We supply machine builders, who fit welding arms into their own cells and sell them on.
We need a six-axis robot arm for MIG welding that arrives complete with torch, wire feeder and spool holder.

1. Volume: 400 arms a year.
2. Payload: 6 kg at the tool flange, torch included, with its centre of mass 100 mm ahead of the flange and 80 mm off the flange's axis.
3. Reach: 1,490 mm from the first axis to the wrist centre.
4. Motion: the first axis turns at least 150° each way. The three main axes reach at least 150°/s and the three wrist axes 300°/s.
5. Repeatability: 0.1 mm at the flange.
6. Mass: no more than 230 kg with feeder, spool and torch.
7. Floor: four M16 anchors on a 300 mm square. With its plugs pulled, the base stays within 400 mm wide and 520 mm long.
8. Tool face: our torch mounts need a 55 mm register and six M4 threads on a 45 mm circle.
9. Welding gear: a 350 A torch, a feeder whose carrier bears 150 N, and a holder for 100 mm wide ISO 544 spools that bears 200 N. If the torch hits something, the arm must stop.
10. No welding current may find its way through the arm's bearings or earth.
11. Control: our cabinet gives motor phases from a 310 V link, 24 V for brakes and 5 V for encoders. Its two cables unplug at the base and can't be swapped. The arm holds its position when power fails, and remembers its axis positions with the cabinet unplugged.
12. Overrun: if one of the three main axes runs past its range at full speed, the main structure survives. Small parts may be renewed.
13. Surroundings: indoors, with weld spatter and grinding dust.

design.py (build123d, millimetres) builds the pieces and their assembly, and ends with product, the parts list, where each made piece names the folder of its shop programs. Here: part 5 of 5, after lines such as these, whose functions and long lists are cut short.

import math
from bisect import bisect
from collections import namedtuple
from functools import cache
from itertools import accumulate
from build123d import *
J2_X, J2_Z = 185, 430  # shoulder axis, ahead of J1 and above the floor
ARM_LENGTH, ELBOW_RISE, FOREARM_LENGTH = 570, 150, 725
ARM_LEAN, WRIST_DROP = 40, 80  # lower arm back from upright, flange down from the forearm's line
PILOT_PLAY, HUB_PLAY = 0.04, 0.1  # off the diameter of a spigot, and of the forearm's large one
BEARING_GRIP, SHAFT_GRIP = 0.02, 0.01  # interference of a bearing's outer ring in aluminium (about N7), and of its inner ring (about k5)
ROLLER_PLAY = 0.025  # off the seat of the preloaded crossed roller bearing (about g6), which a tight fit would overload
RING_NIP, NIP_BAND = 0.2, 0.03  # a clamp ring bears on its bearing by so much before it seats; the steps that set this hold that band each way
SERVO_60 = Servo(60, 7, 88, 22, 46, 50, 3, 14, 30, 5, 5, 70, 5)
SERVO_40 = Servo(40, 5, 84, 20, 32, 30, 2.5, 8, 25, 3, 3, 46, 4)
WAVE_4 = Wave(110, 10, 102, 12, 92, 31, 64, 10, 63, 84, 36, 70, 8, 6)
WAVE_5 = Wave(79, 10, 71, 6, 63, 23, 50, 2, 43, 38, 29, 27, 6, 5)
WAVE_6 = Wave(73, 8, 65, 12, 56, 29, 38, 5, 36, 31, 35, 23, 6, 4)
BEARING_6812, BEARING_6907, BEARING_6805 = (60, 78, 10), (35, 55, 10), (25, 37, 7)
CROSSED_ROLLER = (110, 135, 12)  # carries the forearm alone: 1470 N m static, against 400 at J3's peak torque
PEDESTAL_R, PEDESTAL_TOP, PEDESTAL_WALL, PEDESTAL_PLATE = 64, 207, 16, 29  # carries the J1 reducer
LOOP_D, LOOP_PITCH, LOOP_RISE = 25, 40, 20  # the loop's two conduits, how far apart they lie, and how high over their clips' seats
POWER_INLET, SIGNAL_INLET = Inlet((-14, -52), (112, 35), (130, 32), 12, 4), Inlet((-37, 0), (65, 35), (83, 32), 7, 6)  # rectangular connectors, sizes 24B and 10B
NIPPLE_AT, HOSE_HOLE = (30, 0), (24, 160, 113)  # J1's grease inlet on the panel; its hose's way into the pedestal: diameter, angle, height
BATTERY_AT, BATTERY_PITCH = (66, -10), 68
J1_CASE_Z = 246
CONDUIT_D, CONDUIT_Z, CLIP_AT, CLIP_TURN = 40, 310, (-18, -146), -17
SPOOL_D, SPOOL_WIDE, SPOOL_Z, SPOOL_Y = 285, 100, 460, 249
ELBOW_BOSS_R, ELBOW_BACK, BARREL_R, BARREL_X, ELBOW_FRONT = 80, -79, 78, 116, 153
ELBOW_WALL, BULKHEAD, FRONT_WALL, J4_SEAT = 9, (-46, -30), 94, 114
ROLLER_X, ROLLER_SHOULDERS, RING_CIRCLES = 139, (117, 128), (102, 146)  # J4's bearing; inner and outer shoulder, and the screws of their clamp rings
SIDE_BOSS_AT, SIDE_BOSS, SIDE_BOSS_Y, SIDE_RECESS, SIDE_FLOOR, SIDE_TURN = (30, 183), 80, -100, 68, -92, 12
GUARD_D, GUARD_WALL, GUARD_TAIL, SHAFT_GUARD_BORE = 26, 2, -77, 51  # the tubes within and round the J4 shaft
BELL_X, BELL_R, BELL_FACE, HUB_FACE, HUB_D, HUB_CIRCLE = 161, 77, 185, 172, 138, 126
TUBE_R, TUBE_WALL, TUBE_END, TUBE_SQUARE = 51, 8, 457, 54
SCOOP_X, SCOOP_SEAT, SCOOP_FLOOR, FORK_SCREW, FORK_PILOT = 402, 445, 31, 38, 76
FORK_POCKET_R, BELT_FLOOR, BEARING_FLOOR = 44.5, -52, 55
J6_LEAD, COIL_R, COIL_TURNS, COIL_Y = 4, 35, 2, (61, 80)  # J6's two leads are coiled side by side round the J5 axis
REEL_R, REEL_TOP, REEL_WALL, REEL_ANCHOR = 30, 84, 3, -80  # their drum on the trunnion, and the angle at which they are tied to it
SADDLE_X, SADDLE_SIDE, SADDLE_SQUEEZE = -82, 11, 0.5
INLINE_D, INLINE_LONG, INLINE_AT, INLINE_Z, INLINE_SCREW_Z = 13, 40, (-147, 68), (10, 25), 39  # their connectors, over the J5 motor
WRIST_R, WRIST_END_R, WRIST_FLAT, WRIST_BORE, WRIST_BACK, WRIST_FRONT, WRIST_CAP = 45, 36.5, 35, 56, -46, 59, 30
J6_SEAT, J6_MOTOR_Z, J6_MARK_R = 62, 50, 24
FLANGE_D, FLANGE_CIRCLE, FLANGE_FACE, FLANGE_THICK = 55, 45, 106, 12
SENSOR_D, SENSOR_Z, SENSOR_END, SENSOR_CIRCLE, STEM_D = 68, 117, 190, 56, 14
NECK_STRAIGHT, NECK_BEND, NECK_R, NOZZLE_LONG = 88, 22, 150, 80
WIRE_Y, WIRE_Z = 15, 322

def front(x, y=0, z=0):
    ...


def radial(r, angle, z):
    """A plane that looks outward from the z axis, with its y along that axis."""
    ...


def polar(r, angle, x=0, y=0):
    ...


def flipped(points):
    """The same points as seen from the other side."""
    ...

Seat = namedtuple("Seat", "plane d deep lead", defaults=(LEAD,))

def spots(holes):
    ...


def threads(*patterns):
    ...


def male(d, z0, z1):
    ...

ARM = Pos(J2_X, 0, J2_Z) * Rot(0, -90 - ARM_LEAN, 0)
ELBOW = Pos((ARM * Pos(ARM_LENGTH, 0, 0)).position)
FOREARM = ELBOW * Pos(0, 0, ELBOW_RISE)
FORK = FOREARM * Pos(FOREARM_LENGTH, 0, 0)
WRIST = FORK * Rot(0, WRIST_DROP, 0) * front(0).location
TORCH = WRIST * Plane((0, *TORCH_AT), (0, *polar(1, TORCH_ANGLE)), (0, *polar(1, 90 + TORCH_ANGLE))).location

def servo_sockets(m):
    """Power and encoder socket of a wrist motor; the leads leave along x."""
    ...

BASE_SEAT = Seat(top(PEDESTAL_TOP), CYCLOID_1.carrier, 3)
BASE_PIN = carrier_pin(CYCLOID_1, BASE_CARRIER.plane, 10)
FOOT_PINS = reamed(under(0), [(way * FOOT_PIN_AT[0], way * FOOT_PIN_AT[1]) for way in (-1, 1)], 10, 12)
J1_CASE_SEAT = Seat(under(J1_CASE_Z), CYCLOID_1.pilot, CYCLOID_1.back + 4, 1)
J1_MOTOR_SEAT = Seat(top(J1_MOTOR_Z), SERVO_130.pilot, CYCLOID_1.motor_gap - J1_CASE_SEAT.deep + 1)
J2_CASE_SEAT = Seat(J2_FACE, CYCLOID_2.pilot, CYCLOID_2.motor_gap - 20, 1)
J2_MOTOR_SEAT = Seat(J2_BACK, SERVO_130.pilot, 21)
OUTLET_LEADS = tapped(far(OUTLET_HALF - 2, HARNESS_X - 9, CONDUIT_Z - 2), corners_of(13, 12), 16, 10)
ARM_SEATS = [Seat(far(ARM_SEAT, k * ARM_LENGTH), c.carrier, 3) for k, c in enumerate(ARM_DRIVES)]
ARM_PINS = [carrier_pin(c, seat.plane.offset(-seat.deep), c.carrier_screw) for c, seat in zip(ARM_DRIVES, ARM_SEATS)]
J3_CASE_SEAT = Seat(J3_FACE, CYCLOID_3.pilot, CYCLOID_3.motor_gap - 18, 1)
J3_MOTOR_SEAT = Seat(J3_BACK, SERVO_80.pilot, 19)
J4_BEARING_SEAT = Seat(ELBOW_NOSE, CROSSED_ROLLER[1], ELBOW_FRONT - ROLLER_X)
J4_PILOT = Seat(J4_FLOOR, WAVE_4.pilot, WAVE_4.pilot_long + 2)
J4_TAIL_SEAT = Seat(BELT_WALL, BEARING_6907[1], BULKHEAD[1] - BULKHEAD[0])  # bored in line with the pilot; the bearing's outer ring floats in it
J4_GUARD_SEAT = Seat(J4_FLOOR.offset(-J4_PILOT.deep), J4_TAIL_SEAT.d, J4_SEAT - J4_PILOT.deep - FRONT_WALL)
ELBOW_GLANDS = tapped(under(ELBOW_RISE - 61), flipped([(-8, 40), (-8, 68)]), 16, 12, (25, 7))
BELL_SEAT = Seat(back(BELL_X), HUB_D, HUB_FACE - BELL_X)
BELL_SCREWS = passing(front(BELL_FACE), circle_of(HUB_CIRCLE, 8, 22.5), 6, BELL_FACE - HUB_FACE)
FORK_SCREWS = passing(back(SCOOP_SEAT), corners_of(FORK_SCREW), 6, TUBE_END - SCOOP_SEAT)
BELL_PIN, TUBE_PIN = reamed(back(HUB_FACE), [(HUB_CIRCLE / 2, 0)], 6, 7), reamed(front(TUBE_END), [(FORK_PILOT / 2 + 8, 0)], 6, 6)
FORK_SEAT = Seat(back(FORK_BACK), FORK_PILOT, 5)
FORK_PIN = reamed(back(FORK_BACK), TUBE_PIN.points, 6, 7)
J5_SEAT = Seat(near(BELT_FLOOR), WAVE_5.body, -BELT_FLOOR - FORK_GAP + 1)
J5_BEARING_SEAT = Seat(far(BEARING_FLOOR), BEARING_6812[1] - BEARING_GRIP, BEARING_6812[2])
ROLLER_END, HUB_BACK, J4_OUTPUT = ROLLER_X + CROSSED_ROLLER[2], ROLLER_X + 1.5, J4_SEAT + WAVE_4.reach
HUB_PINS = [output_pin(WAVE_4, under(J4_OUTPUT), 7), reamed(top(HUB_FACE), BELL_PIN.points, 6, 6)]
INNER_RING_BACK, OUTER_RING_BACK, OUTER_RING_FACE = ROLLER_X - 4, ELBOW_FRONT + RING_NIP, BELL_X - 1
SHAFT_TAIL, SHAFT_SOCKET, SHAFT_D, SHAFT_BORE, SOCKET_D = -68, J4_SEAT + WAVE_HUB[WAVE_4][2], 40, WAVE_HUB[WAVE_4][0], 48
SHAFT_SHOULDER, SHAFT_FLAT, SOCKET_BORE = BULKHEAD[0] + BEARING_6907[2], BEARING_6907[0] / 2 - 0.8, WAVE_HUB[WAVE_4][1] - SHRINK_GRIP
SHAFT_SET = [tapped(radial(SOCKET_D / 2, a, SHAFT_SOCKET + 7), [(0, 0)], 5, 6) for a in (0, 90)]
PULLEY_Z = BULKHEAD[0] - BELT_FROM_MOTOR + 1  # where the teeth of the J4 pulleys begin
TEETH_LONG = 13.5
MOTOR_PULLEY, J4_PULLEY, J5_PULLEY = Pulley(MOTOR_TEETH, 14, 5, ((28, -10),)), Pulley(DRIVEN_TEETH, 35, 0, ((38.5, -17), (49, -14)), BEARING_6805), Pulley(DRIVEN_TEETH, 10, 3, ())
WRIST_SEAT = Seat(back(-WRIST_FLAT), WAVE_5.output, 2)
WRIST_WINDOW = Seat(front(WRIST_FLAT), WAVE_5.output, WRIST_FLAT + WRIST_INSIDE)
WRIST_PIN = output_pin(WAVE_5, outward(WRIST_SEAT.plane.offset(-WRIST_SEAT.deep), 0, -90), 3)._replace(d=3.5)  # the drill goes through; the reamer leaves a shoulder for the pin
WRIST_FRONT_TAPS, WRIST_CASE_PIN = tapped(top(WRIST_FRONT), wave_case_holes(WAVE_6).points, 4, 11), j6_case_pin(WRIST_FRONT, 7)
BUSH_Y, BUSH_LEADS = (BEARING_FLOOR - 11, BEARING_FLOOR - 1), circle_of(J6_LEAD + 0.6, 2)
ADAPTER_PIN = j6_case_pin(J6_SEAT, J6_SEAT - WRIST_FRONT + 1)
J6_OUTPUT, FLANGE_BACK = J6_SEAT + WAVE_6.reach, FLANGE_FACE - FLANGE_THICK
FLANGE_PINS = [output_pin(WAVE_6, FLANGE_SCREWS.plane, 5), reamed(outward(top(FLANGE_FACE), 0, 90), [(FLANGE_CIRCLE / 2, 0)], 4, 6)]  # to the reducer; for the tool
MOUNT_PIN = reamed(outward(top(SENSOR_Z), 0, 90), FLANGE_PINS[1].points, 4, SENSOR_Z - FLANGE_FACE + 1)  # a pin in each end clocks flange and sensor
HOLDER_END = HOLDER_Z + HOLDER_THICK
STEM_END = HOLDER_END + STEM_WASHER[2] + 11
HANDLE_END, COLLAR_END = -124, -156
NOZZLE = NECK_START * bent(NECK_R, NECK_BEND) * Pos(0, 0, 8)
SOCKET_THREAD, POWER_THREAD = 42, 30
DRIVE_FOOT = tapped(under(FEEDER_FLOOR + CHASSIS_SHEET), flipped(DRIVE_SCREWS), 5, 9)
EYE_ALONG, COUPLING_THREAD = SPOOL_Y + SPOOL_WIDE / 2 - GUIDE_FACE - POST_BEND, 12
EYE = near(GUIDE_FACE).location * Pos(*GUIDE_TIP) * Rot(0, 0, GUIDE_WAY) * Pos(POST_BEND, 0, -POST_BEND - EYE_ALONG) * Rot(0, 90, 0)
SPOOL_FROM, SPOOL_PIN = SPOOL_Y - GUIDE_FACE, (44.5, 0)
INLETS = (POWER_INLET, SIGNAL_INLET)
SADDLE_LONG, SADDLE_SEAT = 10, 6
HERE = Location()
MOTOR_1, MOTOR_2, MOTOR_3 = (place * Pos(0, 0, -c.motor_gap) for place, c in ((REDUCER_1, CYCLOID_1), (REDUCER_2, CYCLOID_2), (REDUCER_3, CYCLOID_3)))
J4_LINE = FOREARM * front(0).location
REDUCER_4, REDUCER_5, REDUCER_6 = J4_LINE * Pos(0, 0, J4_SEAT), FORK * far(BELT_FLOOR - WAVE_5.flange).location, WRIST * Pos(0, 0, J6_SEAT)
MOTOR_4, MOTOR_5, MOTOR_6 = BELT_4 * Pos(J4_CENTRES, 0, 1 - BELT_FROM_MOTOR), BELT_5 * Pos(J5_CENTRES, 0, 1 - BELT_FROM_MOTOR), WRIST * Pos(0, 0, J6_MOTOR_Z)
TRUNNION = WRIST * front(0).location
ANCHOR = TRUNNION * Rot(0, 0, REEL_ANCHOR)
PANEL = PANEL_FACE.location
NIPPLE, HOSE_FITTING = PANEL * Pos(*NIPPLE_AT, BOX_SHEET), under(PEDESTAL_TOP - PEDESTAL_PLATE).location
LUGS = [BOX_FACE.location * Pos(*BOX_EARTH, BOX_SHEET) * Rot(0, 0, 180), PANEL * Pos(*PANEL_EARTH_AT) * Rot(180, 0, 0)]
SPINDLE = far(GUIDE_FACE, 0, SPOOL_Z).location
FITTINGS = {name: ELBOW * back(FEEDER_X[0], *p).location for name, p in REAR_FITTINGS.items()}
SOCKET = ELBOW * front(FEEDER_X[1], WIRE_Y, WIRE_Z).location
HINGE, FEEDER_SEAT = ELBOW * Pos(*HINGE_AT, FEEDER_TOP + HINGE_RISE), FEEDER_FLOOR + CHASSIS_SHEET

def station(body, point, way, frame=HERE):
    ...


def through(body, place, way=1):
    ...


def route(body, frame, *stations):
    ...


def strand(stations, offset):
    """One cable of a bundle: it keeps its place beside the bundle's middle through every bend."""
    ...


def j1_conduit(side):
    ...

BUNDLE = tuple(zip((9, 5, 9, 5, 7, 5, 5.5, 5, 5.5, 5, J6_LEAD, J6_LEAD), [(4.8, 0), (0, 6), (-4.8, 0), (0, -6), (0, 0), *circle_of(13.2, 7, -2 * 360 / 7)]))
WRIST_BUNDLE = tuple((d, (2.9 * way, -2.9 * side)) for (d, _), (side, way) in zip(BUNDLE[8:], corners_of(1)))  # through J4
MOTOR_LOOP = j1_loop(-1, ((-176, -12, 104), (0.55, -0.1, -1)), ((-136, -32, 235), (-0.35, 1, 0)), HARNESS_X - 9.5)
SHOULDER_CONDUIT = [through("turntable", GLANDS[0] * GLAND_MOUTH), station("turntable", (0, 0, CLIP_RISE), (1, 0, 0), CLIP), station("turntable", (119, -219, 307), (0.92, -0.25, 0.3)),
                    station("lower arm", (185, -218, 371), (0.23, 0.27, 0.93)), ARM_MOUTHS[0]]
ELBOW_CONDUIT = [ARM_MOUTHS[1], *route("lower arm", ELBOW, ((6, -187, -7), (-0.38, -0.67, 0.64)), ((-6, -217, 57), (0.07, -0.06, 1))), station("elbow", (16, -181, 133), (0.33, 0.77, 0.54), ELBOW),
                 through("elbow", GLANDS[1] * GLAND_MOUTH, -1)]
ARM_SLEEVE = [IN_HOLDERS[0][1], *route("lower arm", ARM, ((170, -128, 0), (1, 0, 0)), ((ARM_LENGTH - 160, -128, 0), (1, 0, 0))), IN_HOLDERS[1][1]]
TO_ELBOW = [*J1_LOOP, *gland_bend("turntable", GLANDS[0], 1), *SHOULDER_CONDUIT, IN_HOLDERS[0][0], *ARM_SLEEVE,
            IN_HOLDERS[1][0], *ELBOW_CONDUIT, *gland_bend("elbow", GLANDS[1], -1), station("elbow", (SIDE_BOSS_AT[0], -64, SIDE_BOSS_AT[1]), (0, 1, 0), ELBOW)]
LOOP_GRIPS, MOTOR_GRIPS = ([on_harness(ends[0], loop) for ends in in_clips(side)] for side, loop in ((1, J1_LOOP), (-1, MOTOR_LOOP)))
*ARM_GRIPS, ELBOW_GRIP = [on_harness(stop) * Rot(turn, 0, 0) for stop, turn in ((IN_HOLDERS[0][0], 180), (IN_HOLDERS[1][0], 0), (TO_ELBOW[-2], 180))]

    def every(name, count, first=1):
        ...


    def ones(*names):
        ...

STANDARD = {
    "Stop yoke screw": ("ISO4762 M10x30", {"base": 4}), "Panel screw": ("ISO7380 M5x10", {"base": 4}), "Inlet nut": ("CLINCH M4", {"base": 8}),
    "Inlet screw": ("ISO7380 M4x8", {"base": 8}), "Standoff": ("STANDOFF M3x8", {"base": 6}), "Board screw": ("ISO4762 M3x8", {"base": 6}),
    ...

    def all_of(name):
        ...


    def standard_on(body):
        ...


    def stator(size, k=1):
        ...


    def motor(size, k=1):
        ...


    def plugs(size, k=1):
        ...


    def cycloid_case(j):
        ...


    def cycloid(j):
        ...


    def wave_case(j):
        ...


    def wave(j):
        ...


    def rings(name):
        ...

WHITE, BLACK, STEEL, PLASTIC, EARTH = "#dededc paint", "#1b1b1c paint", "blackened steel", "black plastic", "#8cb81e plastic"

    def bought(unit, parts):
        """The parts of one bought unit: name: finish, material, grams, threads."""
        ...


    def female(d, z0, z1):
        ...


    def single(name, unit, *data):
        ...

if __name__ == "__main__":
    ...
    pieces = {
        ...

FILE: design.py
        **single("Wire conduit coupling", "insulated quick coupling M12 for wire conduit", PLASTIC, "PA6-GF30", 8, male(COUPLING_THREAD, 0, -14)),
        **bought("braked spool hub 50 mm with drive pin, for ISO 544 spools", {"Spool spindle": ("zinc steel", "steel", 350, male(16, 0, -26)),
                                                       "Spool hub": (PLASTIC, "PA6-GF30", 250, male(42, SPOOL_FROM + SPOOL_WIDE - 1, SPOOL_FROM + SPOOL_WIDE + 12))}),
        **single("Spindle nut", "nut ISO 8673 M16 x 1.5", "zinc steel", "steel", 33, female(16, 0, 13)), **single("Spool nut", "spool nut M42 x 1.5", PLASTIC, "PA6-GF30", 35, female(42, 0, 12)),
        **single("Wire spool", "spool 285 x 100 with 5 kg of 1.2 mm welding wire", PLASTIC, "PS", 5700),
        **bought("torch collision sensor, spring seat, normally closed contact 24 V", {"Collision sensor": ("aluminium", "aluminium", 420), "Sensor stem": (STEEL, "steel", 300, male(10, HOLDER_END - 2, STEM_END)),
                                                                                      "Sensor plug": (PLASTIC, "PA6", 20)}),
        **bought("robot MIG torch 350 A, air-cooled, 22 degree neck", {"Torch handle": (PLASTIC, "PA6-GF30", 380), "Torch collar": ("white plastic", "PA6", 40), "Torch neck": ("chrome", "copper", 200),
                                                                       "Torch insulator": (PLASTIC, "bakelite", 6), "Contact tip": ("copper", "copper", 45), "Gas nozzle": ("chrome", "copper", 60)}),
        **bought("four-roll wire drive 24 V 80 W, 1.4 to 24 m/min", {"Wire drive": ("dark grey plastic", "aluminium", 2460), "Wire drive foot": (PLASTIC, "PA6-GF30", 140, threads(DRIVE_FOOT)), "Feed roll": ("steel", "steel", 70)}),
        **bought("central torch connector 350 A", {"Central connector": (PLASTIC, "PA6-GF30", 300, male(SOCKET_THREAD, 0, -12)), "Connector collar": ("white plastic", "PA6", 30)}),
        **single("Connector nut", "lock nut M42 x 1.5", PLASTIC, "PA6", 8, female(SOCKET_THREAD, 0, 6)), **single("Fitting nut", "lock nut M16 x 1.5", "brass", "brass", 7, female(16, 0, 5)),
        **single("Wire inlet", "wire conduit coupling M16 with insulating bush", "chrome", "brass", 50, male(16, 0, -12)), **single("Feeder control socket", "keyed round connector M16, 7 poles, 24 V 5 A", "chrome", "zinc", 30, male(16, 0, -12)),
        **bought("insulated welding cable socket 35-50, 400 A", {"Welding current socket": ("brass", "brass", 70), "Socket insulator": (PLASTIC, "PA6-GF30", 22, male(POWER_THREAD, 0, -24))}),
        **single("Socket nut", "lock nut M30 x 1.5", PLASTIC, "PA6", 5, female(POWER_THREAD, 0, 8)), **single("Insulating bush", "flanged insulating bush for M8", "#3a2a1c plastic", "phenolic laminate", 2),
        **bought("torque hinge 60 mm, 2 N m, stop at 90 degrees", {"Fixed hinge leaf": ("stainless steel", "zinc", 40), "Lid hinge leaf": ("stainless steel", "zinc", 34)}),
        **single("Gas valve", "gas solenoid valve 24 V 6 W", PLASTIC, "brass", 150, male(16, -2, 9))}

    # ============================================================ what moves as one
    bodies = {
        "base": [*ones("Base", "J1 reducer carrier", "Carrier dowel", "Loop cable grip", "Motor cable grip"), *every("Twin conduit clip", 2, 3)],
        "turntable": [*ones("Turntable", "Harness outlet", "Conduit gland", "Deck plug", "Spool bracket", "Guide arm", "Wire conduit coupling", "Spool spindle", "Spindle nut", "Grease plug", "J1 grease plug"),
                      *cycloid_case("J1"), *cycloid_case("J2"), *stator(130), *stator(130, 2), *every("Outlet gland", 4), *every("J2 stop pin", 2), *every("J2 stop buffer", 2), "Conduit clip-1",
                      *every("Twin conduit clip", 2), "Loop cable grip-2", "Motor cable grip-2"],
        "J1 rotor": ["Motor 130 rotor-1", "J1 input gear-1"], "J2 rotor": ["Motor 130 rotor-2", "J2 input gear-1"], "spool": ones("Spool hub", "Wire spool", "Spool nut"),
        "lower arm": [*ones("Lower arm", "J2 reducer carrier", "J3 reducer carrier", "J3 carrier dowel"), "Carrier dowel-2", *every("Conduit holder", 2), *every("Grease plug", 2, 4),
                      *every("J2 carrier washer", 9), *every("J3 carrier washer", 9), *every("Arm cable grip", 2)],
        "elbow": [*ones("Elbow housing", "Elbow cover", "Small blanking plug", "Vent plug", "Access plug", "Service cover", "Wrist harness connector", "Wrist signal connector",
                        "J4 tail bearing outer", "J4 support bearing outer", "J4 outer clamp ring", "J4 shaft guard", "Motor plate", "J4 belt", "Feeder bracket", "Feeder chassis", "Feeder hood",
                        "Feeder window", "Fixed hinge leaf", "Wire drive", "Wire drive foot", "Wire inlet", "Feeder control socket", "Welding current socket", "Socket insulator", "Socket nut",
                        "Gas valve", "Central connector", "Connector collar", "Connector nut"),
                  "Conduit gland-2", "Elbow cable grip-1", *every("J3 stop pin", 2), *every("J3 stop buffer", 2),
                  *cycloid_case("J3"), *wave_case("J4"), *stator(80), *stator(60), *plugs(60), *every("Grease plug", 2, 2), *every("Elbow gland", 2),
                  *every("Blanking plug", 2), *every("Feeder spacer", 4), *every("Insulating bush", 8), *every("Feed roll", 4), *every("Fitting nut", 3)],  # the feed rolls turn in their bought drive
        "lid": ones("Feeder lid", "Lid hinge leaf"),
        "J3 rotor": ones("Motor 80 rotor", "J3 input gear"), "J4 rotor": ones("Motor 60 rotor", "Motor pulley", "Pulley washer"),
        "J4 input": ones("J4 wave generator", "J4 drive shaft", "J4 tail bearing inner", "J4 pulley", "Guard tube bearing outer"),
        "forearm": [*ones("Forearm tube", "J4 flexspline output", "J4 hub", "J4 support bearing inner", "Cable guard tube", "Guard tube bush", "Wrist fork", "Cable clip", "J5 belt", "J5 bearing outer",
                          "J4 inner clamp ring", "Guard tube bearing inner", "Fork cable grip", "Connector clip", "J6 power connector", "J6 encoder connector"),
                    "Motor plate-2", *wave_case("J5"), *stator(60, 2), *plugs(60, 2), *every("Wrist cover", 2), *every("Forearm dowel", 3)],
        "J5 rotor": ["Motor 60 rotor-2", "Motor pulley-2", "Pulley washer-2"], "J5 input": ["J5 wave generator-1", "J5 pulley-1", "Pulley washer-3"],
        "wrist": [*ones("Wrist body", "J5 flexspline output", "J5 output dowel", "Trunnion", "Trunnion bush", "Cable drum", "Cable tie", "J5 bearing inner", "Wrist cap", "J6 motor adapter", "J6 case dowel"), *wave_case("J6"), *stator(40), *plugs(40)],
        "J6 rotor": ones("Motor 40 rotor", "J6 wave generator"),
        "tool": ones("Tool flange", "J6 flexspline output", "J6 output dowel", "Sensor adapter", "Collision sensor", "Sensor stem", "Sensor plug", "Stem washer", "Torch holder", "Clamp cap",
                     "Torch handle", "Torch collar", "Torch neck", "Torch insulator", "Contact tip", "Gas nozzle") + every("Tool dowel", 2)}  # the stem tips on its sprung seat in a crash
    bodies = {body: copies + standard_on(body) for body, copies in bodies.items()}

    def along(place, way=(0, 0, 1)):
        return list((place * Pos(*way)).position - place.position)

    def hinge(name, on, moves, place, axis=None, **more):
        return {"name": name, "type": "hinge", "on": on, "moves": moves, "at": list(place.position), "axis": axis or along(place), **more}

    UP, DOWN, NEAR, FAR, FORE, AFT = [0, 0, 1], [0, 0, -1], [0, -1, 0], [0, 1, 0], [1, 0, 0], [-1, 0, 0]

    # ============================================================ order of assembly
    def put(copies, way=None, travel=120):
        return {"put": [copies] if isinstance(copies, str) else copies, **({"from": way, "travel": travel} if way else {})}

    def screw(name, way, count=None, first=1):
        long = int(STANDARD[name][0].partition("x")[2] or 10)
        return put(every(name, count, first) if count else all_of(name), way, long + 25)

    def sideways(name, back, holes):
        """Screws beside the forearm tube: brought in from the side, then along it."""
        return [{"put": [copy], "path": [back, [0, p.position.Y, p.position.Z]]} for copy, p in zip(all_of(name), spots(holes))]

    def group(name, *steps):
        return {"group": name, "steps": list(steps)}

    def geared_motor(j, size, k, screw_, out):
        return group(f"{j} motor", put(motor(size, k)), put(f"{j} input gear-1", out, 50), put(screw_, out, 80))

    def buffered_pins(j):
        return [group(f"{j} stop {k}", put(f"{j} stop pin-{k}"), put(f"{j} stop buffer-{k}", NEAR, 30)) for k in (1, 2)]

    def belt_motor(j, k, out):
        into = [-v for v in out]
        return group(f"{j} motor", put(f"Motor plate-{k}"), put(motor(60, k), into, 50), screw(f"{j} motor screw", into), put(f"Motor pulley-{k}", out, 40))

    def belt_fitted(j, out, *ends):
        # The closed belt is laid over its pulleys, then tensioned by sliding the motor plate
        return [{"put": [f"{j} belt-1"], "in_place": "wound"}, put([f"Pulley washer-{k}" for k in ends], out, 30), put([f"Pulley screw with thread lock-{k}" for k in ends], out, 30)]

    TIP, HEEL, CLAMP_SIDE = along(WRIST), along(WRIST, (0, 0, -1)), along(TORCH, (1, 0, 0))
    # Motor flanges, the heads of J1's carrier screws, the covers and the connector box are set in liquid gasket; set screws, and the screws of the reducers' outputs and of J4's clamp rings, get thread lock; neither is drawn
    # The carriers' seats stay dry. The wrist's cables go through the bare guard tube, plugs first, before any slit bush is fitted;
    # the J6 motor goes in with its short leads plugged on, and their connectors led ahead of it out through the trunnion
    order = [
        geared_motor("J1", 130, 1, "Input gear screw-1", DOWN), geared_motor("J2", 130, 2, "Input gear screw-2", NEAR), geared_motor("J3", 80, 1, "J3 input gear screw-1", NEAR),
        *buffered_pins("J2"), *buffered_pins("J3"),
        group("base", put("Base-1"), put("Grease hose fitting-1", DOWN, 200), put(every("Twin conduit clip", 2, 3), UP, 240), put(every("Clip screw", 2, 4), UP, 240),
              put(["Loop cable grip-1", "Motor cable grip-1"], along(LOOP_GRIPS[0], DOWN), 22),
              put("Carrier dowel-1", UP, 60), put("Carrier O-ring-1", UP, 60), put("J1 lip seal-1", UP, 20)),
        group("turntable", put("Turntable-1"), put(every("Twin conduit clip", 2), DOWN, 60), put(every("Clip screw", 2, 2), DOWN, 70),
              put(["Loop cable grip-2", "Motor cable grip-2"], along(LOOP_GRIPS[1]), 22), put("Deck plug-1", UP, 30)),
        put("@base"), put(cycloid("J1"), UP), screw("J1 carrier screw", UP), put("@turntable", UP), put(all_of("J1 case screw"), UP, 260), put("@J1 motor", UP, 260), screw("J1 motor screw", UP),
        group("J1 stop", put("J1 stop block-1"), put("J1 crush sleeve-1", NEAR, 20), put("J1 crush sleeve-2", FAR, 20), put("J1 rubber bumper-1", NEAR, 20), put("J1 rubber bumper-2", FAR, 20)),
        put("J1 stop yoke-1", AFT), screw("Stop yoke screw", AFT), put("@J1 stop", AFT), put("Stop bolt with thread lock-1", FAR, 200),
        put(cycloid("J2"), NEAR), screw("J2 case screw", NEAR), put("@J2 motor", FAR, 160), screw("J2 motor screw", FAR), put("@J2 stop 1", NEAR, 50), put("@J2 stop 2", NEAR, 50), put("Grease plug-1", UP, 30),
        put("J1 grease plug-1", FAR, 30),
        group("lower arm", put("Lower arm-1"), put(["Carrier dowel-2", "J3 carrier dowel-1"], FAR, 60), put(every("Grease plug", 2, 4), NEAR, 90), put(every("Carrier O-ring", 2, 2), FAR, 60)),
        put("@lower arm", NEAR), put(every("J2 carrier washer", 9), NEAR, 80), screw("J2 carrier screw", NEAR),
        group("J4 drive", put(wave("J4")), put("J4 drive shaft-1", AFT, 40), *(put(f"Shaft set screw-{k + 1}", along(J4_LINE * h.plane.location), 20) for k, h in enumerate(SHAFT_SET))),
        group("J4 hub", put("J4 hub-1"), put("Forearm dowel-1", AFT, 30), put("J4 outer clamp ring-1", AFT, 40), put(rings("J4 support bearing"), AFT, 40), put("J4 inner clamp ring-1", AFT, 20), screw("Inner ring screw", AFT),
              put("Cable guard tube-1", AFT, 40), put("Forearm dowel-2", FORE, 30)),
        group("J4 pulley", put("J4 pulley-1"), put(rings("Guard tube bearing"), AFT, 20)),
        belt_motor("J4", 1, AFT),
        group("elbow", put("Elbow housing-1"), put(cycloid("J3"), NEAR), screw("J3 case screw", NEAR), put("@J3 motor", FAR), screw("J3 motor screw", FAR), put("@J3 stop 1", NEAR, 60), put("@J3 stop 2", NEAR, 60),
              put("Grease plug-2", DOWN, 30), put(["Grease plug-3", "Vent plug-1", *every("Blanking plug", 2), "Small blanking plug-1"], NEAR, 50),
              put(ones("Wrist harness connector", "Wrist signal connector"), AFT, 60), put("J4 shaft guard-1", FORE, 200), put("@J4 drive", FORE, 260), screw("J4 case screw", FORE),
              put(rings("J4 tail bearing"), AFT, 60), put("@J4 pulley", AFT, 60), put("Pulley set screw-1", UP, 70), put("Access plug-1", UP, 30),
              put("@J4 hub", FORE, 270), screw("Outer ring screw", FORE), screw("J4 hub screw", FORE), put("@J4 motor", AFT, 170), screw("J4 plate screw", AFT), *belt_fitted("J4", AFT, 1)),
        put("@elbow", FAR), put(every("J3 carrier washer", 9), NEAR, 80), screw("J3 carrier screw", NEAR), put("Forearm tube-1", FORE), *sideways("Forearm screw", [24, 0, 0], BELL_SCREWS), put("Forearm dowel-3", FORE, 30),
        belt_motor("J5", 2, NEAR),
        group("J6 drive", put("J6 motor adapter-1"), put(motor(40), HEEL, 50), screw("J6 motor screw", HEEL), put("J6 wave generator-1", TIP, 30), screw("Wave generator screw", TIP), put(plugs(40), HEEL, 20)),
        group("trunnion", put("Trunnion-1"), put(rings("J5 bearing"), NEAR, 40)),

        # J5's pin is pressed in over an anvil in the trunnion's window, and J6's over one in the flexspline's empty cup
        group("wrist body", put("Wrist body-1"), put("J5 output dowel-1", NEAR, 20)), group("J6 gear", put([*wave_case("J6"), "J6 flexspline output-1"]), put("J6 output dowel-1", TIP, 20)),
        group("wrist", put("Wrist fork-1"), put("Fork cable grip-1", AFT, 30), put("@wrist body", FORE), put(wave("J5"), NEAR), screw("J5 case screw", NEAR), put(all_of("J5 output screw"), FAR, 110),
              put("@trunnion", FAR, 60), screw("Trunnion screw", FAR),
              put("J5 pulley-1", NEAR, 40), put("@J5 motor", NEAR, 150), screw("J5 plate screw", NEAR), *belt_fitted("J5", NEAR, 2, 3),
              put("J6 case dowel-1", TIP, 20), put("@J6 drive", TIP, 150), put("@J6 gear", TIP, 60), screw("J6 case screw", TIP), put("Tool flange-1", TIP, 30), screw("Flange screw", TIP)),
        put("@wrist", FORE), *sideways("Fork screw", [-26, 0, 0], FORK_SCREWS),
        group("outlet", put("Harness outlet-1"), put(every("Outlet gland", 2), FAR, 30), put(every("Outlet gland", 2, 3), FAR, 30), put("Conduit gland-1", NEAR, 30), screw("Outlet gland screw", NEAR)),
        put("@outlet", UP), screw("Outlet screw", UP), put("Conduit clip-1", UP, 60), put("Clip screw-1", UP, 70),
        *(group(f"conduit holder {k + 1}", put(f"Conduit holder-{k + 1}"), put(f"Arm cable grip-{k + 1}", along(ARM_GRIPS[k], DOWN), 20)) for k in (0, 1)),
        put("@conduit holder 1", NEAR), put("@conduit holder 2", NEAR), screw("Conduit holder screw", NEAR),
        put("Elbow cable grip-1", NEAR, 40), put("Conduit gland-2", NEAR, 40), screw("Elbow gland screw", NEAR), put(every("Elbow gland", 2), DOWN, 15),
        put("Guard tube bush-1", AFT, 20), put("Elbow cover-1", AFT, 40), screw("Elbow cover screw", AFT), put(plugs(60), FAR, 50), put("Service cover-1", FAR, 20), screw("Service cover screw", FAR),
        put("Wrist cap-1", HEEL, 40), screw("Wrist cap screw", HEEL), {"put": plugs(60, 2), "path": [[-8, 0, 0], [0, 50, 0]]}, put("Trunnion bush-1", FAR, 30),
        put("Cable drum-1", FAR, 40), screw("Cable drum screw", FAR), {"put": ["Cable tie-1"], "in_place": "tied"},
        put("Connector clip-1", FAR, 30), screw("Connector clip screw", FAR), put(ones("J6 power connector", "J6 encoder connector"), FAR, 30),
        put("Cable clip-1", FAR, 30), screw("Cable clip screw", FAR), put("Wrist cover-1", NEAR, 40), screw("Wrist cover screw", NEAR, 8), put("Wrist cover-2", FAR, 40), screw("Wrist cover screw", FAR, 8, 9),
        group("box", put("Connector box-1"), put("Box hood-1", AFT), put("Box hood-2", AFT)), put("@box", AFT), put(every("Box spacer", 4), AFT), put("Earth lug-1", AFT), put("Base earth screw-1", AFT),
        group("panel", put("Connector panel-1"), screw("Inlet nut", FORE), screw("Standoff", AFT), put(ones("Cable inlet connector", "Signal inlet connector"), AFT, 50), screw("Inlet screw", AFT),
              put("J1 grease nipple-1", AFT, 30), put("Nipple nut-1", FORE, 30), put("Panel gasket-1", FORE, 50),
              screw("Panel earth screw", AFT), put("Earth lug-2", FORE, 20), screw("Earth nut", FORE), put("Battery board-1", FORE, 30), put(["Battery holder-1", *every("Encoder cell", 2)], FORE, 30), screw("Board screw", FORE)),
        put("@panel", AFT), screw("Panel screw", AFT),
        group("spool holder", put("Spool bracket-1"), put("Guide arm-1", FAR, 30), put("Guide washer-1", NEAR, 20), screw("Guide screw", NEAR), screw("Guide nut", FAR),
              put(ones("Spool spindle", "Spool hub"), FAR, 50), put("Spindle nut-1", NEAR, 30), put("Wire conduit coupling-1", along(EYE), 20), put("Coupling nut-1", along(EYE, DOWN), 20)),
        put("@spool holder", FAR), screw("Spool bracket screw with thread lock", UP), put("Wire spool-1", FAR, 140), put("Spool nut-1", FAR, 30),
        group("feeder", put("Feeder chassis-1"), screw("Chassis nut", FAR, 4), screw("Chassis nut", NEAR, 4, 5),
              put(ones("Wire inlet", "Feeder control socket"), AFT, 30), put(every("Fitting nut", 2), FORE, 30), put(ones("Welding current socket", "Socket insulator"), AFT, 60), put("Socket nut-1", FORE, 60),
              put("Gas valve-1", FORE, 50), put("Fitting nut-3", AFT, 45), put(ones("Central connector", "Connector collar"), FORE, 40), put("Connector nut-1", AFT, 30),
              put([*ones("Wire drive", "Wire drive foot"), *every("Feed roll", 4)], AFT, 60), put("Feeder bracket-1", DOWN, 40), screw("Wire drive screw", DOWN)),
        put(every("Feeder spacer", 4), UP, 40), put(every("Insulating bush", 4), UP, 20), put("@feeder", UP), put(every("Insulating bush", 4, 5), UP, 20), screw("Feeder washer", UP), screw("Feeder screw", UP),
        group("lid", put("Feeder lid-1"), screw("Hinge nut", DOWN, 2, 3), put(ones("Fixed hinge leaf", "Lid hinge leaf"), UP, 20), screw("Hinge screw", UP, 2, 3)),
        group("hood", put("Feeder hood-1"), screw("Hood nut", FAR, 2), screw("Hood nut", NEAR, 2, 3), screw("Hinge nut", DOWN, 2), put("Feeder window-1", FAR, 30), put("@lid", UP, 30), screw("Hinge screw", UP, 2)),
        put("@hood", UP, 230), screw("Hood screw with thread lock", NEAR, 4), screw("Hood screw with thread lock", FAR, 4, 5), screw("Hood rim screw with thread lock", NEAR, 2), screw("Hood rim screw with thread lock", FAR, 2, 3),
        group("adapter", put("Sensor adapter-1"), put("Tool dowel-1", HEEL, 30), put("Tool dowel-2", TIP, 30), screw("Adapter side screw", NEAR)), put("@adapter", TIP, 30), screw("Adapter screw", TIP),
        put(ones("Collision sensor", "Sensor stem", "Sensor plug"), TIP, 30), screw("Sensor screw", TIP),
        group("holder", put("Torch holder-1"), put("Torch index pin-1", CLAMP_SIDE, 30)), put("@holder", TIP, 60), put("Stem washer-1", TIP, 30), screw("Stem nut", TIP), screw("Holder set screw", along(WRIST, (0, -1, 0))),
        put(ones("Torch handle", "Torch collar", "Torch neck", "Torch insulator", "Contact tip", "Gas nozzle"), CLAMP_SIDE, 40), put("Clamp cap-1", CLAMP_SIDE, 40), screw("Clamp screw", CLAMP_SIDE)]

    # ============================================================ cables
    def cable(d, route, finish="black rubber"):
        return {"d": d, "finish": finish, "through": [[body, list(point), list(way)] for body, point, way in route]}

    THROUGH_J4 = [station("elbow", (-72, 0, ELBOW_RISE), (1, 0, 0), ELBOW), station("forearm", (HUB_FACE, 0, 0), (1, 0, 0), FOREARM), station("forearm", (-250, 0, 0), (1, 0, 0), FORK)]

    def to_fork(k):
        """The power cables (even) part at the lower connector, the encoder cables at the upper one; beyond J4 they take its twist in 0.55 m."""
        way, side = 1 if k % 2 else -1, 1 if k > 1 else -1
        y, z = -31 + 2 * side, ELBOW_RISE + way * (31 + 2 * side)
        turn = route("elbow", ELBOW, ((6, -34, (z + SIDE_BOSS_AT[1]) / 2), (-0.8, 0.1 + 0.3 * way * (way > 0), (z - SIDE_BOSS_AT[1]) / 60)), ((-30, y, z), (-1, 0, 0)), ((-70, y, z), (-1, 0, 0)),
                     ((-93, (y + 2.9 * side) / 2, (z + ELBOW_RISE + 2.9 * way) / 2), (0, 1, -way)))
        return [*turn, *strand(THROUGH_J4, WRIST_BUNDLE[k][1])]

    def at_plug(body, motor_, m, k, way=-1):
        return through(body, motor_ * servo_sockets(m)[k] * Pos(8.5 - k, 0, 10.5) * Rot(0, 90, 0), way)

    def lead_out(k):
        place = spots(OUTLET_LEADS)[k]
        return [through("turntable", place * Pos(0, 0, z)) for z in (-10, 20)]

    def j3_loop(k, reach, end):
        x, y = flipped(ELBOW_GLANDS.points)[k]
        return route("elbow", ELBOW, ((26, 0, 186), (-0.1, 1, 0)), ((6, 34, 150), (-0.35, 0.1, -1)), ((x, y, 101), (0, 0, -1)), ((x, y, 69), (0, 0, -1)), ((-38, y + 5, 42), (-0.98, 0.2, 0)),
                     ((-reach, y + 30, 8), (0, 0.35, -1)), ((-78, end[1] - 14, 54 - reach), (1, 0.4, 0)), (end, (0, 0, 1)))

    def to_j6(k):
        """Through its connector and the saddle, and twice round the drum: tilted fully down the wrist draws the coil in to a radius of 32.5 mm, and tilted up it slackens it."""
        (x, y), z, side, (low, high) = INLINE_AT, INLINE_Z[k], (k - 0.5) * J6_LEAD, COIL_Y
        held, steps = BEARING_FLOOR + (J6_LEAD - SADDLE_SQUEEZE / 2) * (k + 0.5), 4 * COIL_TURNS
        coil = [station("forearm" if 2 * n < steps else "wrist", (*polar(COIL_R, 90 * n), low + side + (high - low) * n / steps), (*polar(2 * math.pi * COIL_R * COIL_TURNS, 90 * n + 90), high - low), ANCHOR) for n in range(steps)]
        tied, across = REEL_R + J6_LEAD / 2, BUSH_LEADS[k][0]
        return [*route("forearm", FORK, ((-205, 36, z - 10), (0.25, 1, 0.25)), *(((x + way * INLINE_LONG / 2, y, z), (1, 0, 0)) for way in (-1, 1)), *(((SADDLE_X + way * SADDLE_LONG / 2, held, COIL_R), (1, 0, 0)) for way in (-1, 1))),
                *coil, *route("wrist", ANCHOR, ((tied, 0, high + side), (0, 1, 0)), ((tied / 2, tied / 2, high + side - 2), (-1, 0, -0.25))),
                *route("wrist", TRUNNION, *(((across, 0, end), (0, 0, -1)) for end in BUSH_Y[::-1])),
                *route("wrist", WRIST, ((23.8, across, -22), (0, 0, -1)), ((22, 2 * across, -46), (-0.15, 0, -1))), at_plug("wrist", MOTOR_6, SERVO_40, k)]

    ENDS = [  # the way of each motor's power and encoder cable after it has left the others
        lead_out(2) + route("turntable", HERE, ((-112, 100, 350), (0.7, 0, 0.7)), ((-82, 55, 398), (0.15, -1, 0.3)), ((-78, 13, 405), (0, -1, 0))),
        lead_out(3) + route("turntable", HERE, ((-118, 88, 316), (0.6, 0, 0.8)), ((-100, 40, 372), (0, -0.6, 0.8)), ((-96, 8, 425), (0.1, -0.3, 1)), ((-72, 0, 446), (1, 0, 0))),
        lead_out(0) + route("turntable", HERE, ((-115, 135, 335), (0.85, 0.5, 0.1)), ((10, 150, 375), (0.85, 0, 0.5)), ((98, 149, J2_Z), (1, 0, 0))),
        lead_out(1) + route("turntable", HERE, ((-115, 150, 310), (0.85, 0.5, 0.1)), ((20, 186, 365), (0.8, 0.1, 0.6)), ((113, 190, J2_Z), (1, 0, 0))),
        j3_loop(0, 106, (-47, 109, -8)), j3_loop(1, 124, (-40, 140, -7)),
        *([*route("elbow", ELBOW, ((40 - 8 * k, 0, 190), (0, 1, 0.1)), ((14 - 8 * k, 92, 189 + 3 * k), (-0.4, 1, -0.1)), ((8 - 6 * k, 116, 166 + 6 * k), (0.3, 0.1, -1))), at_plug("elbow", MOTOR_4, SERVO_60, k)] for k in (0, 1)),
        *([station("forearm", (-205, 4, 14 * k - 7), (1, 0.6, 0), FORK), at_plug("forearm", MOTOR_5, SERVO_60, k)] for k in (0, 1)),
        to_j6(0), to_j6(1)]

    def motor_cable(k):
        d, offset = BUNDLE[k]
        (x, y), step = INLETS[k % 2].at, INLETS[k % 2].window[0] / 8
        start = station("base", (x + step * (k // 2 - 2.5), y, -32), (0, 0, -1), PANEL)
        return cable(d, [start, *strand(MOTOR_LOOP if k < 4 else TO_ELBOW, offset), *(to_fork(k - 8) if k >= 8 else []), *ENDS[k]])

    TORCH_SLEEVE = [station("forearm", (166, 35, 99), (0.8, -0.35, -0.45), FORK), station("tool", (203, 13, 48), (0.3, -0.2, -1), FORK), through("tool", TORCH * Pos(0, 0, COLLAR_END))]
    TORCH_CABLE = [through("elbow", SOCKET * Pos(0, 0, 132)), station("elbow", (468, 58, 290), (0.8, 0.4, -0.42), ELBOW),
                   station("forearm", (-90, 125, 68), (1, 0, 0), FORK), station("forearm", (51, 82, 104), (0.92, -0.36, 0.14), FORK), *TORCH_SLEEVE]
    SENSOR_WRAP = route("tool", FORK, ((48, 46, -76), (1, -0.3, 0.25)), ((106, 26, -59), (1, -0.3, 0.38)), ((166, 10, -42), (1, -0.15, 0)))  # spiral wrap against spatter
    SENSOR_LEAD = [*route("tool", WRIST, ((10, 44, SENSOR_Z + 14), (1, 0, 0)), ((46, 18, SENSOR_Z - 10), (0.4, -0.4, -1))), *SENSOR_WRAP, station("tool", (190, 8, -44), (1, -0.1, -0.1), FORK)]

    def in_feeder(name, deep, *stations):
        return [through("elbow", FITTINGS[name] * Pos(0, 0, -deep), -1), *route("elbow", ELBOW, *stations)]

    # Rails, all from the control cabinet through the two inlets on the base's panel:
    #   three phases from a 310 V link, one servo channel a motor: J1, J2 8 A (25 A peak, 1.5 mm2); J3 4.8 A (15 A, 0.75 mm2); J4, J5 1.5 A (5.5 A, 0.5 mm2); J6 1.1 A (4 A, 0.25 mm2)
    #     each phase of J1 and J2 has two of the power inlet's 16 A poles; with the others' phases, six earths and six brake pairs that is 42 of its 46
    #   24 V, 3.2 A in all, for the six brakes: one switched output each, on a pair in that motor's power cable
    #   5 V, 0.9 A in all, for the six encoders, with their RS-485 pairs; 3.6 V, 0.2 mA from the battery board on a further pair of each encoder cable
    #   earth: from the power inlet to base and panel, and on a core of each motor's power cable to that motor's frame and link
    #   the stop buttons on pendant and cabinet, and the collision sensor's contact, open the safety relay: it cuts the link and drops the brakes
    # The feeder is insulated from the arm and its earth, and within it all that is live from its chassis
    # From the welder, to the feeder's rear: 24 V 3.5 A for the wire drive and 0.25 A for the gas valve, 350 A of welding current (50 mm2), gas.
    #   The wire's conduit, 1.6 m long, comes with those leads, and locks into the guide arm's coupling and the feeder's inlet; the wire is drawn only up to the coupling, and in the feeder
    #   The sensor's lead joins the torch cable, and leaves by the feeder's control socket.
    # Each motor's cables are drawn in one length from inlet to motor, and the battery pairs as one lead to the signal inlet
    # The plugs of J1 to J3 are crimped on after their cables have passed the glands. The wrist's loom is finished on the bench: J5's plugs (19.2 mm) and J6's connectors pass the guard tube's 22 mm bore
    cables = [
        *(motor_cable(k) for k in range(len(ENDS))),
        *(cable(LOOP_D, j1_conduit(side), PLASTIC) for side in (1, -1)),
        cable(CONDUIT_D, SHOULDER_CONDUIT, PLASTIC), cable(CONDUIT_D, ELBOW_CONDUIT, PLASTIC), cable(26, ARM_SLEEVE), cable(22, TORCH_CABLE), cable(30, TORCH_SLEEVE),
        cable(4, SENSOR_LEAD), cable(12, SENSOR_WRAP, PLASTIC),
        *(cable(1.6, route("base", PANEL, ((BATTERY_AT[0] - 10 + step, BATTERY_AT[1] + 28, -14), (0, 1, -0.3)), ((44 + step, 48 + step, -22), (-0.8, 0.6, 0)), ((20, 54 + step, -15), (-0.3, 0, 1))), finish)
          for step, finish in ((0, "red plastic"), (2.5, PLASTIC))),
        cable(3.5, [station("base", (POWER_INLET.at[0] + 50, POWER_INLET.at[1], -32), (0, 0, -1), PANEL), station("base", (15, 0, 3), (-1, 0, 0), LUGS[0])], EARTH),
        cable(3.5, [station("base", (15, 0, 3), (1, 0, 0.3), LUGS[0]), station("base", (50, 0, -60), (0.4, 1, 0), PANEL), station("base", (82, 42, -36), (0.3, 0.4, 1), PANEL), station("base", (15, 0, 3), (-1, 0, -0.6), LUGS[1])], EARTH),
        cable(4, route("base", PANEL, ((-24, 39, -15), (0, 0, -1)), ((-18, 24, -48), (0.3, -1, 0)), ((-12, 9, -32), (0, 0, 1))), "red plastic"),
        cable(8, [through("base", NIPPLE * Pos(0, 0, -12), -1), station("base", (-170, 42, HOSE_HOLE[2]), (1, 0, 0)), through("base", radial(PEDESTAL_R, *HOSE_HOLE[1:]).location, -1), through("base", HOSE_FITTING * Pos(0, 0, 17), -1)], "white plastic"),
        cable(14, in_feeder("power", 44, ((36, 36, 288), (1, -0.8, -0.2)), ((135, -48, 276), (1, -0.25, 0)), ((200, -34, 288), (0.6, 0.65, 0.45)), ((215, 4, 314), (0.1, 0.8, 0.55)))),
        cable(6, in_feeder("gas", 34, ((110, -48, 312), (1, 0, 0.2)), ((196, -36, 322), (0.8, 0.6, 0)), ((218, 6, 322), (0, 1, 0))), "blue plastic"),
        cable(6, in_feeder("wire", 12, ((120, WIRE_Y, WIRE_Z), (1, 0, 0))), "white plastic"),  # liner, which leads the wire to the rolls
        cable(5, in_feeder("control", 12, ((30, 30, 384), (0.8, 0.6, -0.1)), ((115, 85, 335), (1, 0, -0.3)))),
        cable(3, in_feeder("control", 12, ((-45, -36, 365), (0, 0, -1)), ((-62, -36, 332), (-0.7, 0, -0.7)))),
        cable(3, in_feeder("control", 12, ((120, -30, 380), (1, 0, -0.1)), ((216, 9, 328), (0.3, 0.7, -0.6)))),
        cable(1.2, [station("turntable", (-92, SPOOL_Y + SPOOL_WIDE / 2, 394), (-0.6, 0, 0.8)), through("turntable", EYE)], "copper"),
        cable(1.2, [through("elbow", FITTINGS["wire"] * Pos(0, 0, 17), -1), through("elbow", SOCKET * Pos(0, 0, -20))], "copper")]

    # ============================================================ fits on the drawings
    def fits(*seats, size=None, **more):
        """Seats that the boring head reaches hold H7, larger ones H8."""
        return [{"at": list(s.plane.from_local_coords((0, 0, -s.deep / 2))), "d": s.d, "size": size or ("H7" if s.d <= 100 else "H8"), **more} for s in seats]

    def turned_fits(*diameters):
        """About the piece's z: diameter, a height on it, and its band."""
        return [{"at": [0, 0, z], "d": d, "size": size} for d, z, size in diameters]

    def pin_holes(*patterns):
        return [{"at": list((p * Pos(0, 0, -min(h.thread, 4) / 2)).position), "d": h.size, "size": "H7", "position": 0.08} for h in patterns for p in spots(h)]

    tolerances = {name: {"general": "ISO 2768-mK", "features": features} for name, features in {
        "Base": fits(BASE_SEAT) + pin_holes(BASE_PIN, FOOT_PINS), "Turntable": fits(J1_CASE_SEAT, J1_MOTOR_SEAT, J2_CASE_SEAT, J2_MOTOR_SEAT), "Lower arm": fits(*ARM_SEATS) + pin_holes(*ARM_PINS),
        "Elbow housing": fits(J3_CASE_SEAT, J3_MOTOR_SEAT, J4_GUARD_SEAT) + fits(J4_PILOT, J4_TAIL_SEAT, position=0.03) + fits(J4_BEARING_SEAT, position=0.045),
        "Forearm tube": fits(BELL_SEAT) + fits(Seat(front(TUBE_END + 4), FORK_PILOT - PILOT_PLAY, 4), size="h8") + pin_holes(BELL_PIN, TUBE_PIN),
        "Wrist fork": fits(FORK_SEAT, J5_SEAT) + fits(J5_BEARING_SEAT, size="JS7") + pin_holes(FORK_PIN),
        "J4 hub": turned_fits((HUB_D - HUB_PLAY, HUB_FACE - 4, "h7"), (CROSSED_ROLLER[0] - ROLLER_PLAY, HUB_BACK + 5, "js6"), (WAVE_4.output, J4_OUTPUT - 2, "H7"), (BEARING_6805[0], HUB_FACE - 10, "H7")) + pin_holes(*HUB_PINS),
        "Cable guard tube": turned_fits((BEARING_6805[0] - PILOT_PLAY, HUB_FACE - 10, "h7"), (BEARING_6805[0] - PILOT_PLAY / 2, GUARD_TAIL + 5, "h7")),
        "J4 shaft guard": turned_fits((J4_TAIL_SEAT.d - HUB_PLAY, FRONT_WALL, "h8")),
        "J4 drive shaft": turned_fits((BEARING_6907[0] + SHAFT_GRIP, SHAFT_SHOULDER - 3, "js6"), (BEARING_6907[0] - PILOT_PLAY / 2, PULLEY_Z, "h7"), (SOCKET_BORE, SHAFT_SOCKET + 2, "JS7")),
        "Trunnion": turned_fits((BEARING_6812[0] + SHAFT_GRIP, BEARING_FLOOR - 5, "js6"), (WAVE_5.output - PILOT_PLAY, WRIST_FLAT - 1, "h7")),
        "Wrist body": fits(WRIST_SEAT, WRIST_WINDOW._replace(deep=4)) + turned_fits((WRIST_BORE, WRIST_FRONT - 2, "H7")) + pin_holes(WRIST_PIN, WRIST_CASE_PIN),
        "J6 motor adapter": turned_fits((WRIST_BORE - PILOT_PLAY, WRIST_FRONT - 1, "h7"), (WAVE_6.pilot, J6_SEAT - 2, "H7"), (SERVO_40.pilot, J6_MOTOR_Z + 2, "H7")) + pin_holes(ADAPTER_PIN),
        "Tool flange": turned_fits((FLANGE_D - PILOT_PLAY, FLANGE_FACE - 2, "h7"), (WAVE_6.output, J6_OUTPUT - 1, "H7")) + pin_holes(*FLANGE_PINS),
        "Sensor adapter": turned_fits((FLANGE_D, FLANGE_FACE - 1, "H7")) + pin_holes(MOUNT_PIN),
        "J4 pulley": turned_fits((J4_PULLEY.bore, 2, "H7"), (BEARING_6805[1] - BEARING_GRIP, TEETH_LONG - 3, "JS7")),
        **{name: turned_fits((p.bore, 5, "H7")) for name, p in (("Motor pulley", MOTOR_PULLEY), ("J5 pulley", J5_PULLEY))}}.items()}

    def nip_step(name, datum, face):
        """A step that sets the nip on J4's bearing: from the face under the screws to the one that bears on the bearing's ring."""
        sheet = tolerances.setdefault(name, {"general": "ISO 2768-mK", "features": []})
        sheet["datums"] = [datum]
        sheet["features"].append({"at": face, "place": NIP_BAND})

    INNER_LAND, OUTER_LAND = ((ring + shoulder) / 4 for ring, shoulder in zip(CROSSED_ROLLER, ROLLER_SHOULDERS))
    nip_step("J4 hub", [0, RING_CIRCLES[0] / 2, HUB_BACK], [0, INNER_LAND, ROLLER_END])
    nip_step("J4 inner clamp ring", [0, RING_CIRCLES[0] / 2, HUB_BACK - RING_NIP], [0, INNER_LAND, ROLLER_X])
    nip_step("J4 outer clamp ring", [0, RING_CIRCLES[1] / 2, OUTER_RING_BACK], [0, OUTER_LAND, ROLLER_END])
    nip_step("Elbow housing", [ELBOW_FRONT, 0, ELBOW_RISE + RING_CIRCLES[1] / 2], [ROLLER_X, 0, ELBOW_RISE + OUTER_LAND])

    product = {
        "name": "Six-axis arc welding robot arm",
        "yearly": 400,
        "pieces": pieces,
        "bodies": bodies,
        "joins": [["Guard tube bearing outer-1", "J4 pulley-1", "press"], ["J4 tail bearing inner-1", "J4 drive shaft-1", "press"],
                  ["J4 drive shaft-1", "J4 wave generator-1", "press"],
                  ["J5 bearing outer-1", "Wrist fork-1", "press"], ["J5 bearing inner-1", "Trunnion-1", "press"],
                  ["Carrier dowel-1", "Base-1", "press"], ["Carrier dowel-2", "Lower arm-1", "press"], ["J3 carrier dowel-1", "Lower arm-1", "press"],
                  ["Forearm dowel-1", "J4 hub-1", "press"], ["Forearm dowel-2", "J4 hub-1", "press"], ["Forearm dowel-3", "Forearm tube-1", "press"],
                  ["J5 output dowel-1", "Wrist body-1", "press"], ["J6 output dowel-1", "J6 flexspline output-1", "press"], ["J6 case dowel-1", "Wrist body-1", "press"],
                  ["Tool dowel-1", "Sensor adapter-1", "press"], ["Tool dowel-2", "Sensor adapter-1", "press"], ["Torch index pin-1", "Torch holder-1", "press"],
                  ["Guard tube bush-1", "Cable guard tube-1", "press"], ["Trunnion bush-1", "Trunnion-1", "press"],
                  ["J1 lip seal-1", "Base-1", "press"], *([f"{name} cable grip-{k}", f"Twin conduit clip-{clip}", "clamp"] for name in ("Loop", "Motor") for k, clip in ((1, 4), (2, 2))),
                  ["Arm cable grip-1", "Conduit holder-1", "press"], ["Arm cable grip-2", "Conduit holder-2", "press"], ["Elbow cable grip-1", "Elbow housing-1", "press"],
                  ["Fork cable grip-1", "Wrist fork-1", "press"], ["Cable tie-1", "Cable drum-1", "tie"],
                  ["J6 power connector-1", "Connector clip-1", "snap"], ["J6 encoder connector-1", "Connector clip-1", "snap"],
                  ["Cable guard tube-1", "J4 hub-1", "glue"], ["J4 shaft guard-1", "Elbow housing-1", "glue"],  # with retaining compound
                  ["Feeder window-1", "Feeder hood-1", "glue"],  # double-sided acrylic foam tape
                  ["Box hood-1", "Connector box-1", "weld"], ["Box hood-2", "Connector box-1", "weld"], ["Box hood-1", "Box hood-2", "weld"], ["Panel gasket-1", "Connector panel-1", "glue"],
                  *([f"{j} stop buffer-{k}", f"{j} stop pin-{k}", "glue"] for j in ("J2", "J3") for k in (1, 2)),
                  *([copy, "Connector panel-1", "press"] for copy in all_of("Inlet nut") + all_of("Standoff")),
                  *([copy, "Feeder chassis-1", "press"] for copy in all_of("Chassis nut")), *([copy, "Feeder hood-1", "press"] for copy in all_of("Hood nut") + every("Hinge nut", 2)),
                  *([copy, "Feeder lid-1", "press"] for copy in every("Hinge nut", 2, 3)),
                  ["Torch handle-1", "Torch holder-1", "clamp"], ["Torch handle-1", "Clamp cap-1", "clamp"]],

        "joints": [hinge("J1", "base", "turntable", Pos(0, 0, J1_CASE_Z), range=[-170, 170]),
                   hinge("J2", "turntable", "lower arm", ARM, FAR, range=[ARM_LEAN - 75, ARM_LEAN + 135]),
                   hinge("J3", "lower arm", "elbow", ELBOW, FAR, range=[-135 - ARM_LEAN, 83 - ARM_LEAN]),  # further up, the elbow's conduit gland would meet the lower arm
                   hinge("J4", "elbow", "forearm", REDUCER_4, range=[-180, 180]),
                   hinge("J5", "forearm", "wrist", FORK, FAR, range=[-130 - WRIST_DROP, 130 - WRIST_DROP]),
                   hinge("J6", "wrist", "tool", REDUCER_6, range=[-360, 360]),
                   hinge("J1 rotor", "turntable", "J1 rotor", MOTOR_1, UP), hinge("J2 rotor", "turntable", "J2 rotor", MOTOR_2, FAR), hinge("J3 rotor", "elbow", "J3 rotor", MOTOR_3, FAR),
                   hinge("J4 input", "elbow", "J4 input", REDUCER_4), hinge("J4 rotor", "elbow", "J4 rotor", MOTOR_4, FORE),
                   hinge("J5 input", "forearm", "J5 input", REDUCER_5), hinge("J5 rotor", "forearm", "J5 rotor", MOTOR_5, FAR), hinge("J6 rotor", "wrist", "J6 rotor", MOTOR_6),
                   hinge("spool", "turntable", "spool", SPINDLE, holds_by=ones("Spool hub", "Spool spindle")),
                   hinge("lid", "elbow", "lid", HINGE, NEAR, range=[0, 90], holds_by=ones("Lid hinge leaf", "Fixed hinge leaf"))],
        "couples": [*({"follows": f"{j} rotor", "drive": j, "ratio": ratio, "between": ones(f"{j} input gear", f"{j} reducer carrier"), "unit": True} for j, ratio in (("J1", -81), ("J2", 121), ("J3", -108))),
                    *({"follows": f"{j} {part}", "drive": j, "ratio": -50, "between": ones(f"{j} wave generator", f"{j} flexspline output"), "unit": True} for j, part in (("J4", "input"), ("J5", "input"), ("J6", "rotor"))),
                    *({"follows": f"{j} rotor", "drive": f"{j} input", "between": [f"Motor pulley-{k}", f"{j} pulley-1"], "belt": f"{j} belt-1"} for k, j in ((1, "J4"), (2, "J5")))],
        # Rated and peak: motor times ratio and efficiency, or the reducer's limit if that is lower; estimated for this class
        "drives": [{"joint": j, "by": [f"Motor {size} stator-{k}", f"Motor {size} rotor-{k}"], "rated": rated, "peak": peak, "speed": speed, "brake": True}
                   for j, size, k, rated, peak, speed in (("J1", 130, 1, 410, 1020, 220), ("J2", 130, 2, 600, 1500, 175), ("J3", 80, 1, 205, 610, 230),
                                                          ("J4", 60, 1, 29, 88, 330), ("J5", 60, 2, 21, 44, 360), ("J6", 40, 1, 7, 23, 600))],
        "tools": [{"on": "Tool flange-1", "at": list((WRIST * Pos(0, 0, FLANGE_FACE)).position), "payload_kg": 6}],
        "cables": cables,
        "tolerances": tolerances,
        "order": order,
        "show": [{"move": {"J1": -55, "J2": 45, "J3": -55, "J4": 30, "J5": -15, "J6": -60}, "seconds": 1.4},
                 {"move": {"J1": -40, "J2": 70, "J3": -50, "J4": 25, "J5": -20, "J6": -40}, "seconds": 0.8},
                 {"move": {"J1": 40, "J2": 70, "J3": -50, "J4": -25, "J5": -20, "J6": 40, "spool": 360}, "seconds": 2.2, "steady": True},
                 {"move": {"J1": 120, "J2": 25, "J3": -60, "J4": -70, "J5": -50, "J6": 100}, "seconds": 1.2},
                 {"move": {"J1": 0, "J2": 0, "J3": 0, "J4": 0, "J5": 0, "J6": 0}, "seconds": 1.4}],
        "stands": False, "mounted": ["Base-1"],
        "spec": {"grams": 207000, "watts": 2000,
                 "flows": [{"of": "argon", "bar": 0.3, "in": list((TORCH * Pos(0, 0, COLLAR_END + 2)).position), "out": list((TORCH * NOZZLE * Pos(6, 0, NOZZLE_LONG - 2)).position), "bore": 2}],  # the torch alone: ahead of it the gas runs in hoses
                 "loads": [{"on": "Feeder bracket-1", "newtons": 150, "way": DOWN}, {"on": "Spool hub-1", "newtons": 200, "way": DOWN}]}}
